We build distribution boards and supply the loose accessories for them. Our fitters still join neighbouring rail-mounted devices with looped wire jumpers, which are slow to make and untidy, so we want a ready-made, insulated, single-phase two-pole fork busbar.

1. Use: it joins like terminals of two neighbouring surge arresters or breakers, at one potential. We need 200,000 a year.
2. Terminals: M6 screws 17.8 mm apart, with their axes 10 mm behind the housing face. Each takes a standard comb fork 12 mm wide and 1.5 mm thick, in a space 17 mm deep from that face. Fitters slacken the screws but don't remove them, then tighten to 2.5 to 4 N m.
3. Room: links for different phases stand in a row, one every 35.6 mm. A link may stand out at most 5 mm from the housings and be at most 16 mm high.
4. Current: 80 A continuous, fed from one end, losing no more than 0.5 W without the contacts. It must survive a 15 kA fault for 10 ms behind a fuse.
5. Voltage: 230/400 V AC, with a 2,500 V AC insulation test. Keep 5.5 mm of air, straight across, between the bare metal of neighbouring links.
6. Safety: finger-safe (IP20) once fitted. Insulation must be V-0 and keep its shape at 85 °C. The boards hang indoors, in air at -25 to +50 °C.
7. Handling: a 20 N pull by hand must not take the insulation off.
8. Cost: no more than EUR 0.40 each, packed, with tooling paid separately.
9. Maker: an electrical accessories firm with moulding, turning, presswork, wire forming, pad printing and assembly. Its regular suppliers do plating, extrusion, springs, die casting, machining and toolmaking.

---

**What the terminals and the row dictate**

The terminals ask for forks 12 mm wide, 1.5 mm thick and 17.8 mm apart. That leaves 5.8 mm between the two forks of a link. It would also leave 35.6 - 17.8 - 12 = 5.8 mm between the forks of neighbouring links, only 0.3 mm more than the brief asks. But each link can shift 0.2 mm on its screws, and two that shift towards each other would be 5.4 mm apart, 0.1 mm too close. So each fork is 0.3 mm narrower on its outer side. At 11.7 mm it still fits a terminal made for 12 mm.

The load cases are 80 A continuous, 15 kA for 10 ms, the screw clamp and a 20 N pull on the insulation. At 2.5 to 4 N m an M6 screw presses with roughly T/(0.2d), or 2.1 to 3.3 kN. That clamp holds the link, so it needs no latch or spring.

**Standing the spine up**

The simplest link is a flat U, with the bar that joins the forks in the same plane. For so short a copper link between two terminals that draw heat away, I allow about 5 A/mm², which asks for 16 mm². In 1.5 mm material the bar is then 10.7 mm wide. Lying flat, with a 1.1 mm wall, it would stand out 11.8 mm from the housings, against 5 allowed.

So I turn the bar upright and bend the forks square to it. The link then stands out only by the bar's thickness and its insulation, and the 16 mm of height takes the spine.

Two separate flat forks, riveted into the upright bar by tenons, would avoid the bend. They would add pieces and two joints in the current path, so the conductor stays in one piece.

**Copper, left bare**

From screw to screw, length over section adds up to 17.8/16 + 2 × 9.4/17.6 + 2 × 3/8.0 = 2.9 per mm. In copper that is about 50 µΩ, or 0.32 W at 80 A when cold and about 0.4 W at 90 °C. Brass would lose about four times as much. Aluminium would lose about 0.5 W cold and more when hot, even with the spine raised to fill the 16 mm, and it creeps under screws. ETP copper it is.

Tin plating would slow tarnish but adds a process to a cheap part. Indoors, under more than 2 kN per screw, I leave the copper bare.

In a fault the spine carries 15,000/16 = about 940 A/mm². Over 10 ms that warms it by about 45 to 50 K from cold, or about 60 K from 90 °C.

**Keeping 16 mm² through the bend**

The inner bend radius is 1.2 mm, 0.8 of the thickness. Above the bend the spine is 9.2 mm high. If the gap between the forks stopped there, the spine would have 9.2 × 1.5 = 13.8 mm², or 5.8 A/mm². I run the gap only about halfway round the bend. That adds 1.5 mm along the neutral fibre and gives 10.7 × 1.5 = 16 mm². The bending die must therefore form the spine's edge between the forks too.

**Slots that find the screws**

Each slot is 6.4 mm wide, which leaves an inner prong of 2.8 mm and an outer one of 2.5 mm. The 0.4 mm over the shank takes up differences in screw pitch. The tips are rounded to 0.75 mm, so the mouth opens to 7.9 mm and steers itself onto the screw. Their upper and lower edges are rolled to 0.25 mm.

The forks project 15.3 mm from the cover, within the 17 mm space. A slot depth of 8.8 mm puts the slot's bottom 6.5 mm behind the housing face. The shank begins at 7 mm, so the cover meets the housings first and closes the front.

**A cap 4.2 mm thick**

An extruded channel would leave both ends of the spine open and need two end caps. A moulded cap closes the ends in one piece, which serves the price.

Its thickness at the mouth is 1.1 mm of wall, 0.25 mm of gap, 1.5 mm of copper, then gap and wall again: 4.2 mm. The end walls are 1.5 mm. At 35 mm long it leaves 0.6 mm to the next cover in the row.

One wide notch lets both forks out at the front. The front wall stops 0.3 mm above them, and its inner edge has a 0.4 mm chamfer. A square edge there would cut about 0.1 mm into the inside of the bends.

The material is a V-0 polycarbonate. It is stiff at 85 °C and takes up little water, so a tight fit stays close to size.

**Holding the cap on**

Moulded barbs would have to be forced off the core, or cored through windows that bare the copper. Friction alone fades as the plastic relaxes.

I split the job. Six crush ribs, two on each broad wall and one at each end, are each 0.04 mm tight on the spine and take out the play. The lock is the rear wall, moulded straight and then hot-rolled round the outside of the bends through 65 degrees. It reaches 1.4 mm under the copper and also shields the bends.

With 20 N at the lip's edge, the moment is 20 × 2.2 = 44 N mm. Over the 23.4 mm of fork width, a 1.1 mm wall sees about 9 MPa, or 19 MPa if one fork takes it all, against a yield near 60.

**Press tool and mould**

At 200,000 a year both pieces earn their own tools.

- **Conductor:** a progressive die from 1.5 mm strip, then tumbling to clear burrs from the contact faces. The strip runs from spine to fork tips, so the bend lies across the grain. An ear 1.1 mm wide and 6 mm high at each end of the spine locates it in the cover. One ear also carries the part through the die. The ears end 3.2 mm above the bend.
- **Cover:** a two-plate mould with no slides. It asks for even walls with half a degree of draft, and no undercut, which is why the lip is formed afterwards.

No parts are bought in.

**Putting it together**

1. Check the conductor for pitch, squareness and burrs, and set it in a nest.
2. Press the cover down over the spine until its roof seats.
3. Roll the rear wall under the bends with a heated shoe. The shoe stops on the rounded heels of the end walls, and the lip cools under it.
4. Test samples for insulation and pull-off, then pack.

**Check against the brief**

- **Terminals:** met. Forks are 11.7 by 1.5 mm at 17.8 mm pitch, reach 15.3 mm of the 17, and go on with the screws only slackened.
- **Room:** met. The link is 35 mm long in a row pitch of 35.6 mm, stands out 4.2 mm of the 5 allowed and is 14 mm high, against 16.
- **Loss:** met by calculation, about 0.3 W cold and 0.4 W hot, with a limit of 0.5 W.
- **80 A heating:** to be tested, in air at +50 °C. 5 A/mm² warms even a long bare bar of this section by about 30 K in free air, and under its cover the link relies on the terminals drawing heat away.
- **15 kA fault:** to be tested. The prongs have only 8.0 mm² per fork and rely on the terminal bar to share the current.
- **Air between links:** not yet shown with tolerances. With the screws centred it is 5.8 + 2 × 0.3 = 6.4 mm, and two links that each shift 0.2 mm towards the other still keep 6.0 mm. The 0.5 mm in hand must be shown to cover the tolerances of forks, slots and screws; M6 threads, which may be as thin as 5.8 mm, can take 0.2 mm of it.
- **2,500 V, V-0 and 85 °C:** to be tested on moulded covers. The thinnest insulation is the front wall's chamfered edge, at about 0.7 mm; the lip has about 1 mm.
- **IP20:** to be tested. The opening left under the forks is at most 1.9 mm wide, with the copper 0.6 mm inside it.
- **20 N pull:** to be tested, also at -25 °C. The estimate leaves a wide margin, but it depends on the lip being well formed.
- **Cost:** not costed. Two pieces, bare copper, no slides and no fasteners serve it. Only about 55 % of the strip ends up in the part, which works against it. Before release, material, presswork, moulding, assembly and packing must be added up against the EUR 0.40 allowed.

One trade-off and one hazard remain. The cover can't be taken off and refitted, so a discoloured link is replaced whole. And nothing in the shape stops a fitter from bridging two phases, which would short them at switch-on. That stays open. The packing should warn against it and call for a check between phases on the dead board, but this warning isn't drawn up yet, and the buyer must still say whether it is enough or the link itself needs a printed mark.

design.py (build123d, millimetres) builds the pieces and their assembly, and ends with product, the parts list, where each made piece names the folder of its shop programs. Its other words: bodies: what moves as one, the first standing still; joins: how the copies of a body hold; order: each copy with the way it comes from, and how far; stands: false if it is held, hung or bolted down; mounted: what a wall, door or bench holds; set: formed after fitting; part_of: the larger machine; yearly: how many are made in a year; spec: the ratings, loads, sizes and flows of such a product; tools: tool points with their payload.

FILE: design.py
"""Single-phase, two-pole fork busbar: 16 mm2, 80 A, for two modular devices."""
from math import degrees, radians, tan

from build123d import *


LENGTH = 35
DEPTH = 19.5
HEIGHT = 14

# Cover
COVER_T = 4.2
CORNER_R = 1.4
TOP_R = 1.2
HEEL_R = 4  # lower rear edge; it follows the bends
NOTCH_H = 2.8
END_WALL = 1.5
WALL = 1.1  # front, rear and roof
POCKET_R = 0.4  # upright corners
ROOF_R = 0.1  # leaves a flat seat for the spine
LEAD_IN = 0.4
DRAFT = 0.5  # degrees
LIP_WRAP = 65  # degrees that the rear wall runs round the heel, under the bends

# Crush ribs: two on each broad wall and one on each end wall
RIB_PITCH = 24
RIB_H = 0.5  # from its axis in the wall to its crest
RIB_Z = 5  # lower end of the crest
RIB_LEAD, RIB_TAPER = 1, 15  # length and degrees of the ramp below it
CRUSH = 0.04  # of each crest by the spine

# Conductor: comb forks for the M6 terminals of modular devices to DIN 43880
COPPER_T = 1.5
FORK_Z = 1  # the cover stands this far past the forks' underside
FORK_PITCH = 17.8
FORK_W = 12
FORK_TRIM = 0.3  # off each fork's outer side, for air to the next link
SLOT_W = 6.4
SLOT_DEPTH = 8.8
TIP_R = 0.75
TIP_ROLL = 0.25  # the tips' edges, rolled by die and tumbler
BEND_R = 1.2
BEND_K = 0.38  # neutral fibre
SPINE_L = 31.4  # over the ears that locate it between the end walls
SPINE_H = 10.7  # in the flat, between the forks; gives 16 mm2
EAR_H = 6  # ends clear of the bend
SPINE_R = 0.75  # top corners and roots of the ears
ROOT_R = 1.2  # between the forks

SPINE_TOP = HEIGHT - WALL
GAP_W = FORK_PITCH - FORK_W
TIP_Y = COVER_T / 2 - DEPTH
BEND_Y, BEND_Z = -COPPER_T / 2 - BEND_R, FORK_Z + COPPER_T + BEND_R  # axis of the bend
HEEL_Y = COVER_T / 2 - HEEL_R * (1 + tan(radians(DRAFT)))  # axis of the heel
POCKET_L = LENGTH - 2 * END_WALL
POCKET_T = COVER_T - 2 * WALL
LIP_L = POCKET_L - 2 * POCKET_R


def make_conductor():
    """An upright spine on y = 0, with two level forks that point to -y."""
    with BuildPart() as conductor:
        # Bent strip
        with BuildSketch(Plane.YZ) as angle:
            with Locations((COPPER_T / 2, FORK_Z)):
                Rectangle(COPPER_T, SPINE_TOP - FORK_Z, align=(Align.MAX, Align.MIN))
                Rectangle(COPPER_T / 2 - TIP_Y, COPPER_T, align=(Align.MAX, Align.MIN))
            fillet(angle.vertices().sort_by_distance((-COPPER_T / 2, FORK_Z + COPPER_T))[0], BEND_R)
            fillet(angle.vertices().sort_by_distance((COPPER_T / 2, FORK_Z))[0], BEND_R + COPPER_T)
        extrude(amount=SPINE_L / 2, both=True)
        fillet(conductor.edges().filter_by(Axis.Y).group_by(Axis.Z)[-1], SPINE_R)

        # Outer sides of the forks, up to the ears
        with BuildSketch(Plane.XZ):
            with Locations((0, SPINE_TOP - EAR_H)), GridLocations(2 * FORK_PITCH, 0, 2, 1):
                RectangleRounded(GAP_W + 2 * FORK_TRIM, HEIGHT, SPINE_R, align=(Align.CENTER, Align.MAX))
        extrude(amount=DEPTH, both=True, mode=Mode.SUBTRACT)

        # Gap between the forks; it ends square to the strip, halfway round the bend
        tilt = degrees((SPINE_TOP - SPINE_H - BEND_Z) / (BEND_R + BEND_K * COPPER_T))
        with BuildSketch(Location((0, BEND_Y, BEND_Z), (90 + tilt, 0, 0))):
            RectangleRounded(GAP_W, DEPTH, ROOT_R, align=(Align.CENTER, Align.MAX))
        extrude(amount=DEPTH, both=True, mode=Mode.SUBTRACT)

        # Screw slots and eased tips
        with BuildSketch(Plane.XY.offset(FORK_Z)):
            with Locations((0, TIP_Y)), GridLocations(FORK_PITCH, 0, 2, 1):
                SlotOverall(2 * SLOT_DEPTH, SLOT_W, rotation=90)
        extrude(amount=COPPER_T, mode=Mode.SUBTRACT)
        fillet(conductor.edges().filter_by(Axis.Z).group_by(Axis.Y)[0], TIP_R)
        with BuildSketch(Plane.YZ), Locations((TIP_Y, FORK_Z)):
            Rectangle(TIP_ROLL, COPPER_T, align=Align.MIN)
            RectangleRounded(COPPER_T, COPPER_T, TIP_ROLL, align=Align.MIN, mode=Mode.SUBTRACT)
        extrude(amount=LENGTH, both=True, mode=Mode.SUBTRACT)
    return conductor.part


def make_cover(swaged=True):
    """A flat cap round the z axis, open below, with its notch toward -y; as fitted, or as moulded."""
    with BuildPart() as cover:
        # Body
        with BuildSketch():
            RectangleRounded(LENGTH, COVER_T, CORNER_R)
        extrude(amount=HEIGHT, taper=DRAFT)
        fillet(cover.edges().group_by(Axis.Z)[-1], TOP_R)

        # Pocket, whose roof stops on the spine
        with BuildSketch():
            RectangleRounded(POCKET_L, POCKET_T, POCKET_R)
        extrude(amount=SPINE_TOP, taper=DRAFT, mode=Mode.SUBTRACT)
        fillet(cover.edges(Select.LAST).group_by(Axis.Z)[-1], ROOF_R)

        # Notch through which both forks leave
        with BuildSketch():
            Rectangle(POCKET_L, COVER_T, align=(Align.CENTER, Align.MAX))
        extrude(amount=NOTCH_H, taper=DRAFT, mode=Mode.SUBTRACT)

        # Lead-ins inside both broad walls; the front one also clears the bends
        with BuildSketch(Plane.YZ):
            with Locations((LEAD_IN - POCKET_T / 2, NOTCH_H), (POCKET_T / 2 - LEAD_IN, 0)):
                RegularPolygon(2 * LEAD_IN, 4)
        extrude(amount=LIP_L / 2, both=True, mode=Mode.SUBTRACT)

        # Rounded heel: moulded on the end walls, swaged between them
        with BuildSketch(Plane.YZ.offset(-LENGTH / 2), Plane.YZ.offset(LENGTH / 2)), Locations((HEEL_Y, HEEL_R)):
            Rectangle(COVER_T, HEEL_R, align=(Align.MIN, Align.MAX))
            Circle(HEEL_R, mode=Mode.SUBTRACT)
        extrude(amount=(LENGTH if swaged else LENGTH - LIP_L) / 2, both=True, mode=Mode.SUBTRACT)

        # Lip: the rear wall is hot-swaged onto the bends, shields them and locks the cover on
        if swaged:
            with BuildSketch(Plane.YZ):
                with Locations((HEEL_Y, HEEL_R)):
                    Circle(HEEL_R)
                    Circle(HEEL_R - WALL, mode=Mode.SUBTRACT)
                    for turn in (-90, -LIP_WRAP):
                        Rectangle(HEIGHT, HEIGHT, rotation=turn, align=Align.MIN, mode=Mode.INTERSECT)
                with Locations((BEND_Y, BEND_Z)):
                    Circle(BEND_R + COPPER_T, mode=Mode.SUBTRACT)
            extrude(amount=POCKET_L / 2, both=True)

        # Crush ribs, which hold the spine without play
        spread = 2 * (RIB_H - CRUSH)
        with BuildSketch(Plane.XY.offset(RIB_Z)) as ribs:
            with GridLocations(RIB_PITCH, COPPER_T + spread, 2, 2):
                RegularPolygon(RIB_H, 4)
            with GridLocations(SPINE_L + spread, 0, 2, 1):
                RegularPolygon(RIB_H, 4)
        extrude(amount=SPINE_TOP - RIB_Z)
        extrude(ribs.sketch, amount=-RIB_LEAD, taper=RIB_TAPER)
    return cover.part


if __name__ == "__main__":
    assembly = Compound(children=[
        Location((0, 0, 0)) * make_conductor(),  # Conductor-1
        Location((0, 0, 0)) * make_cover(),  # Cover-1
    ])

product = {
    "name": "Single-phase two-pole fork busbar",
    "yearly": 200000,
    "part_of": "distribution board",
    "pieces": {
        "Conductor": {"folder": "conductor", "material": "copper ETP", "finish": "copper"},
        "Cover": {"folder": "cover", "material": "PC V0", "finish": "#b6c0b2 plastic", "set": True},
    },
    "bodies": {"busbar": ["Conductor-1", "Cover-1"]},
    "joins": [["Cover-1", "Conductor-1", "stake"]],  # the swaged lip; the ribs only take up the play
    "stands": False,
    "mounted": ["Conductor-1"],  # under the devices' terminal screws
    "order": [
        {"put": ["Conductor-1"]},
        {"put": ["Cover-1"], "from": [0, 0, 1], "travel": HEIGHT},
    ],
    "spec": {
        "size": [LENGTH, DEPTH, HEIGHT],
        "grams": 9.5,
        "mates": [["Conductor-1", "comb fork"]],
        "swap": {"pull": [0, 1, 0], "grip": "Cover-1", "release": "terminal screws", "live": False, "tools": True},
        "volts": 400, "amps": 80, "hz": 50, "ka": 15, "bil_kv": 4.5, "watts_lost": 0.3,
        "ip": 20,  # once fitted
        "loads": [{"on": "Cover-1", "newtons": 20, "way": [0, 0, 1], "at": [0, 0, HEIGHT]}],  # a hand's pull
    },
}
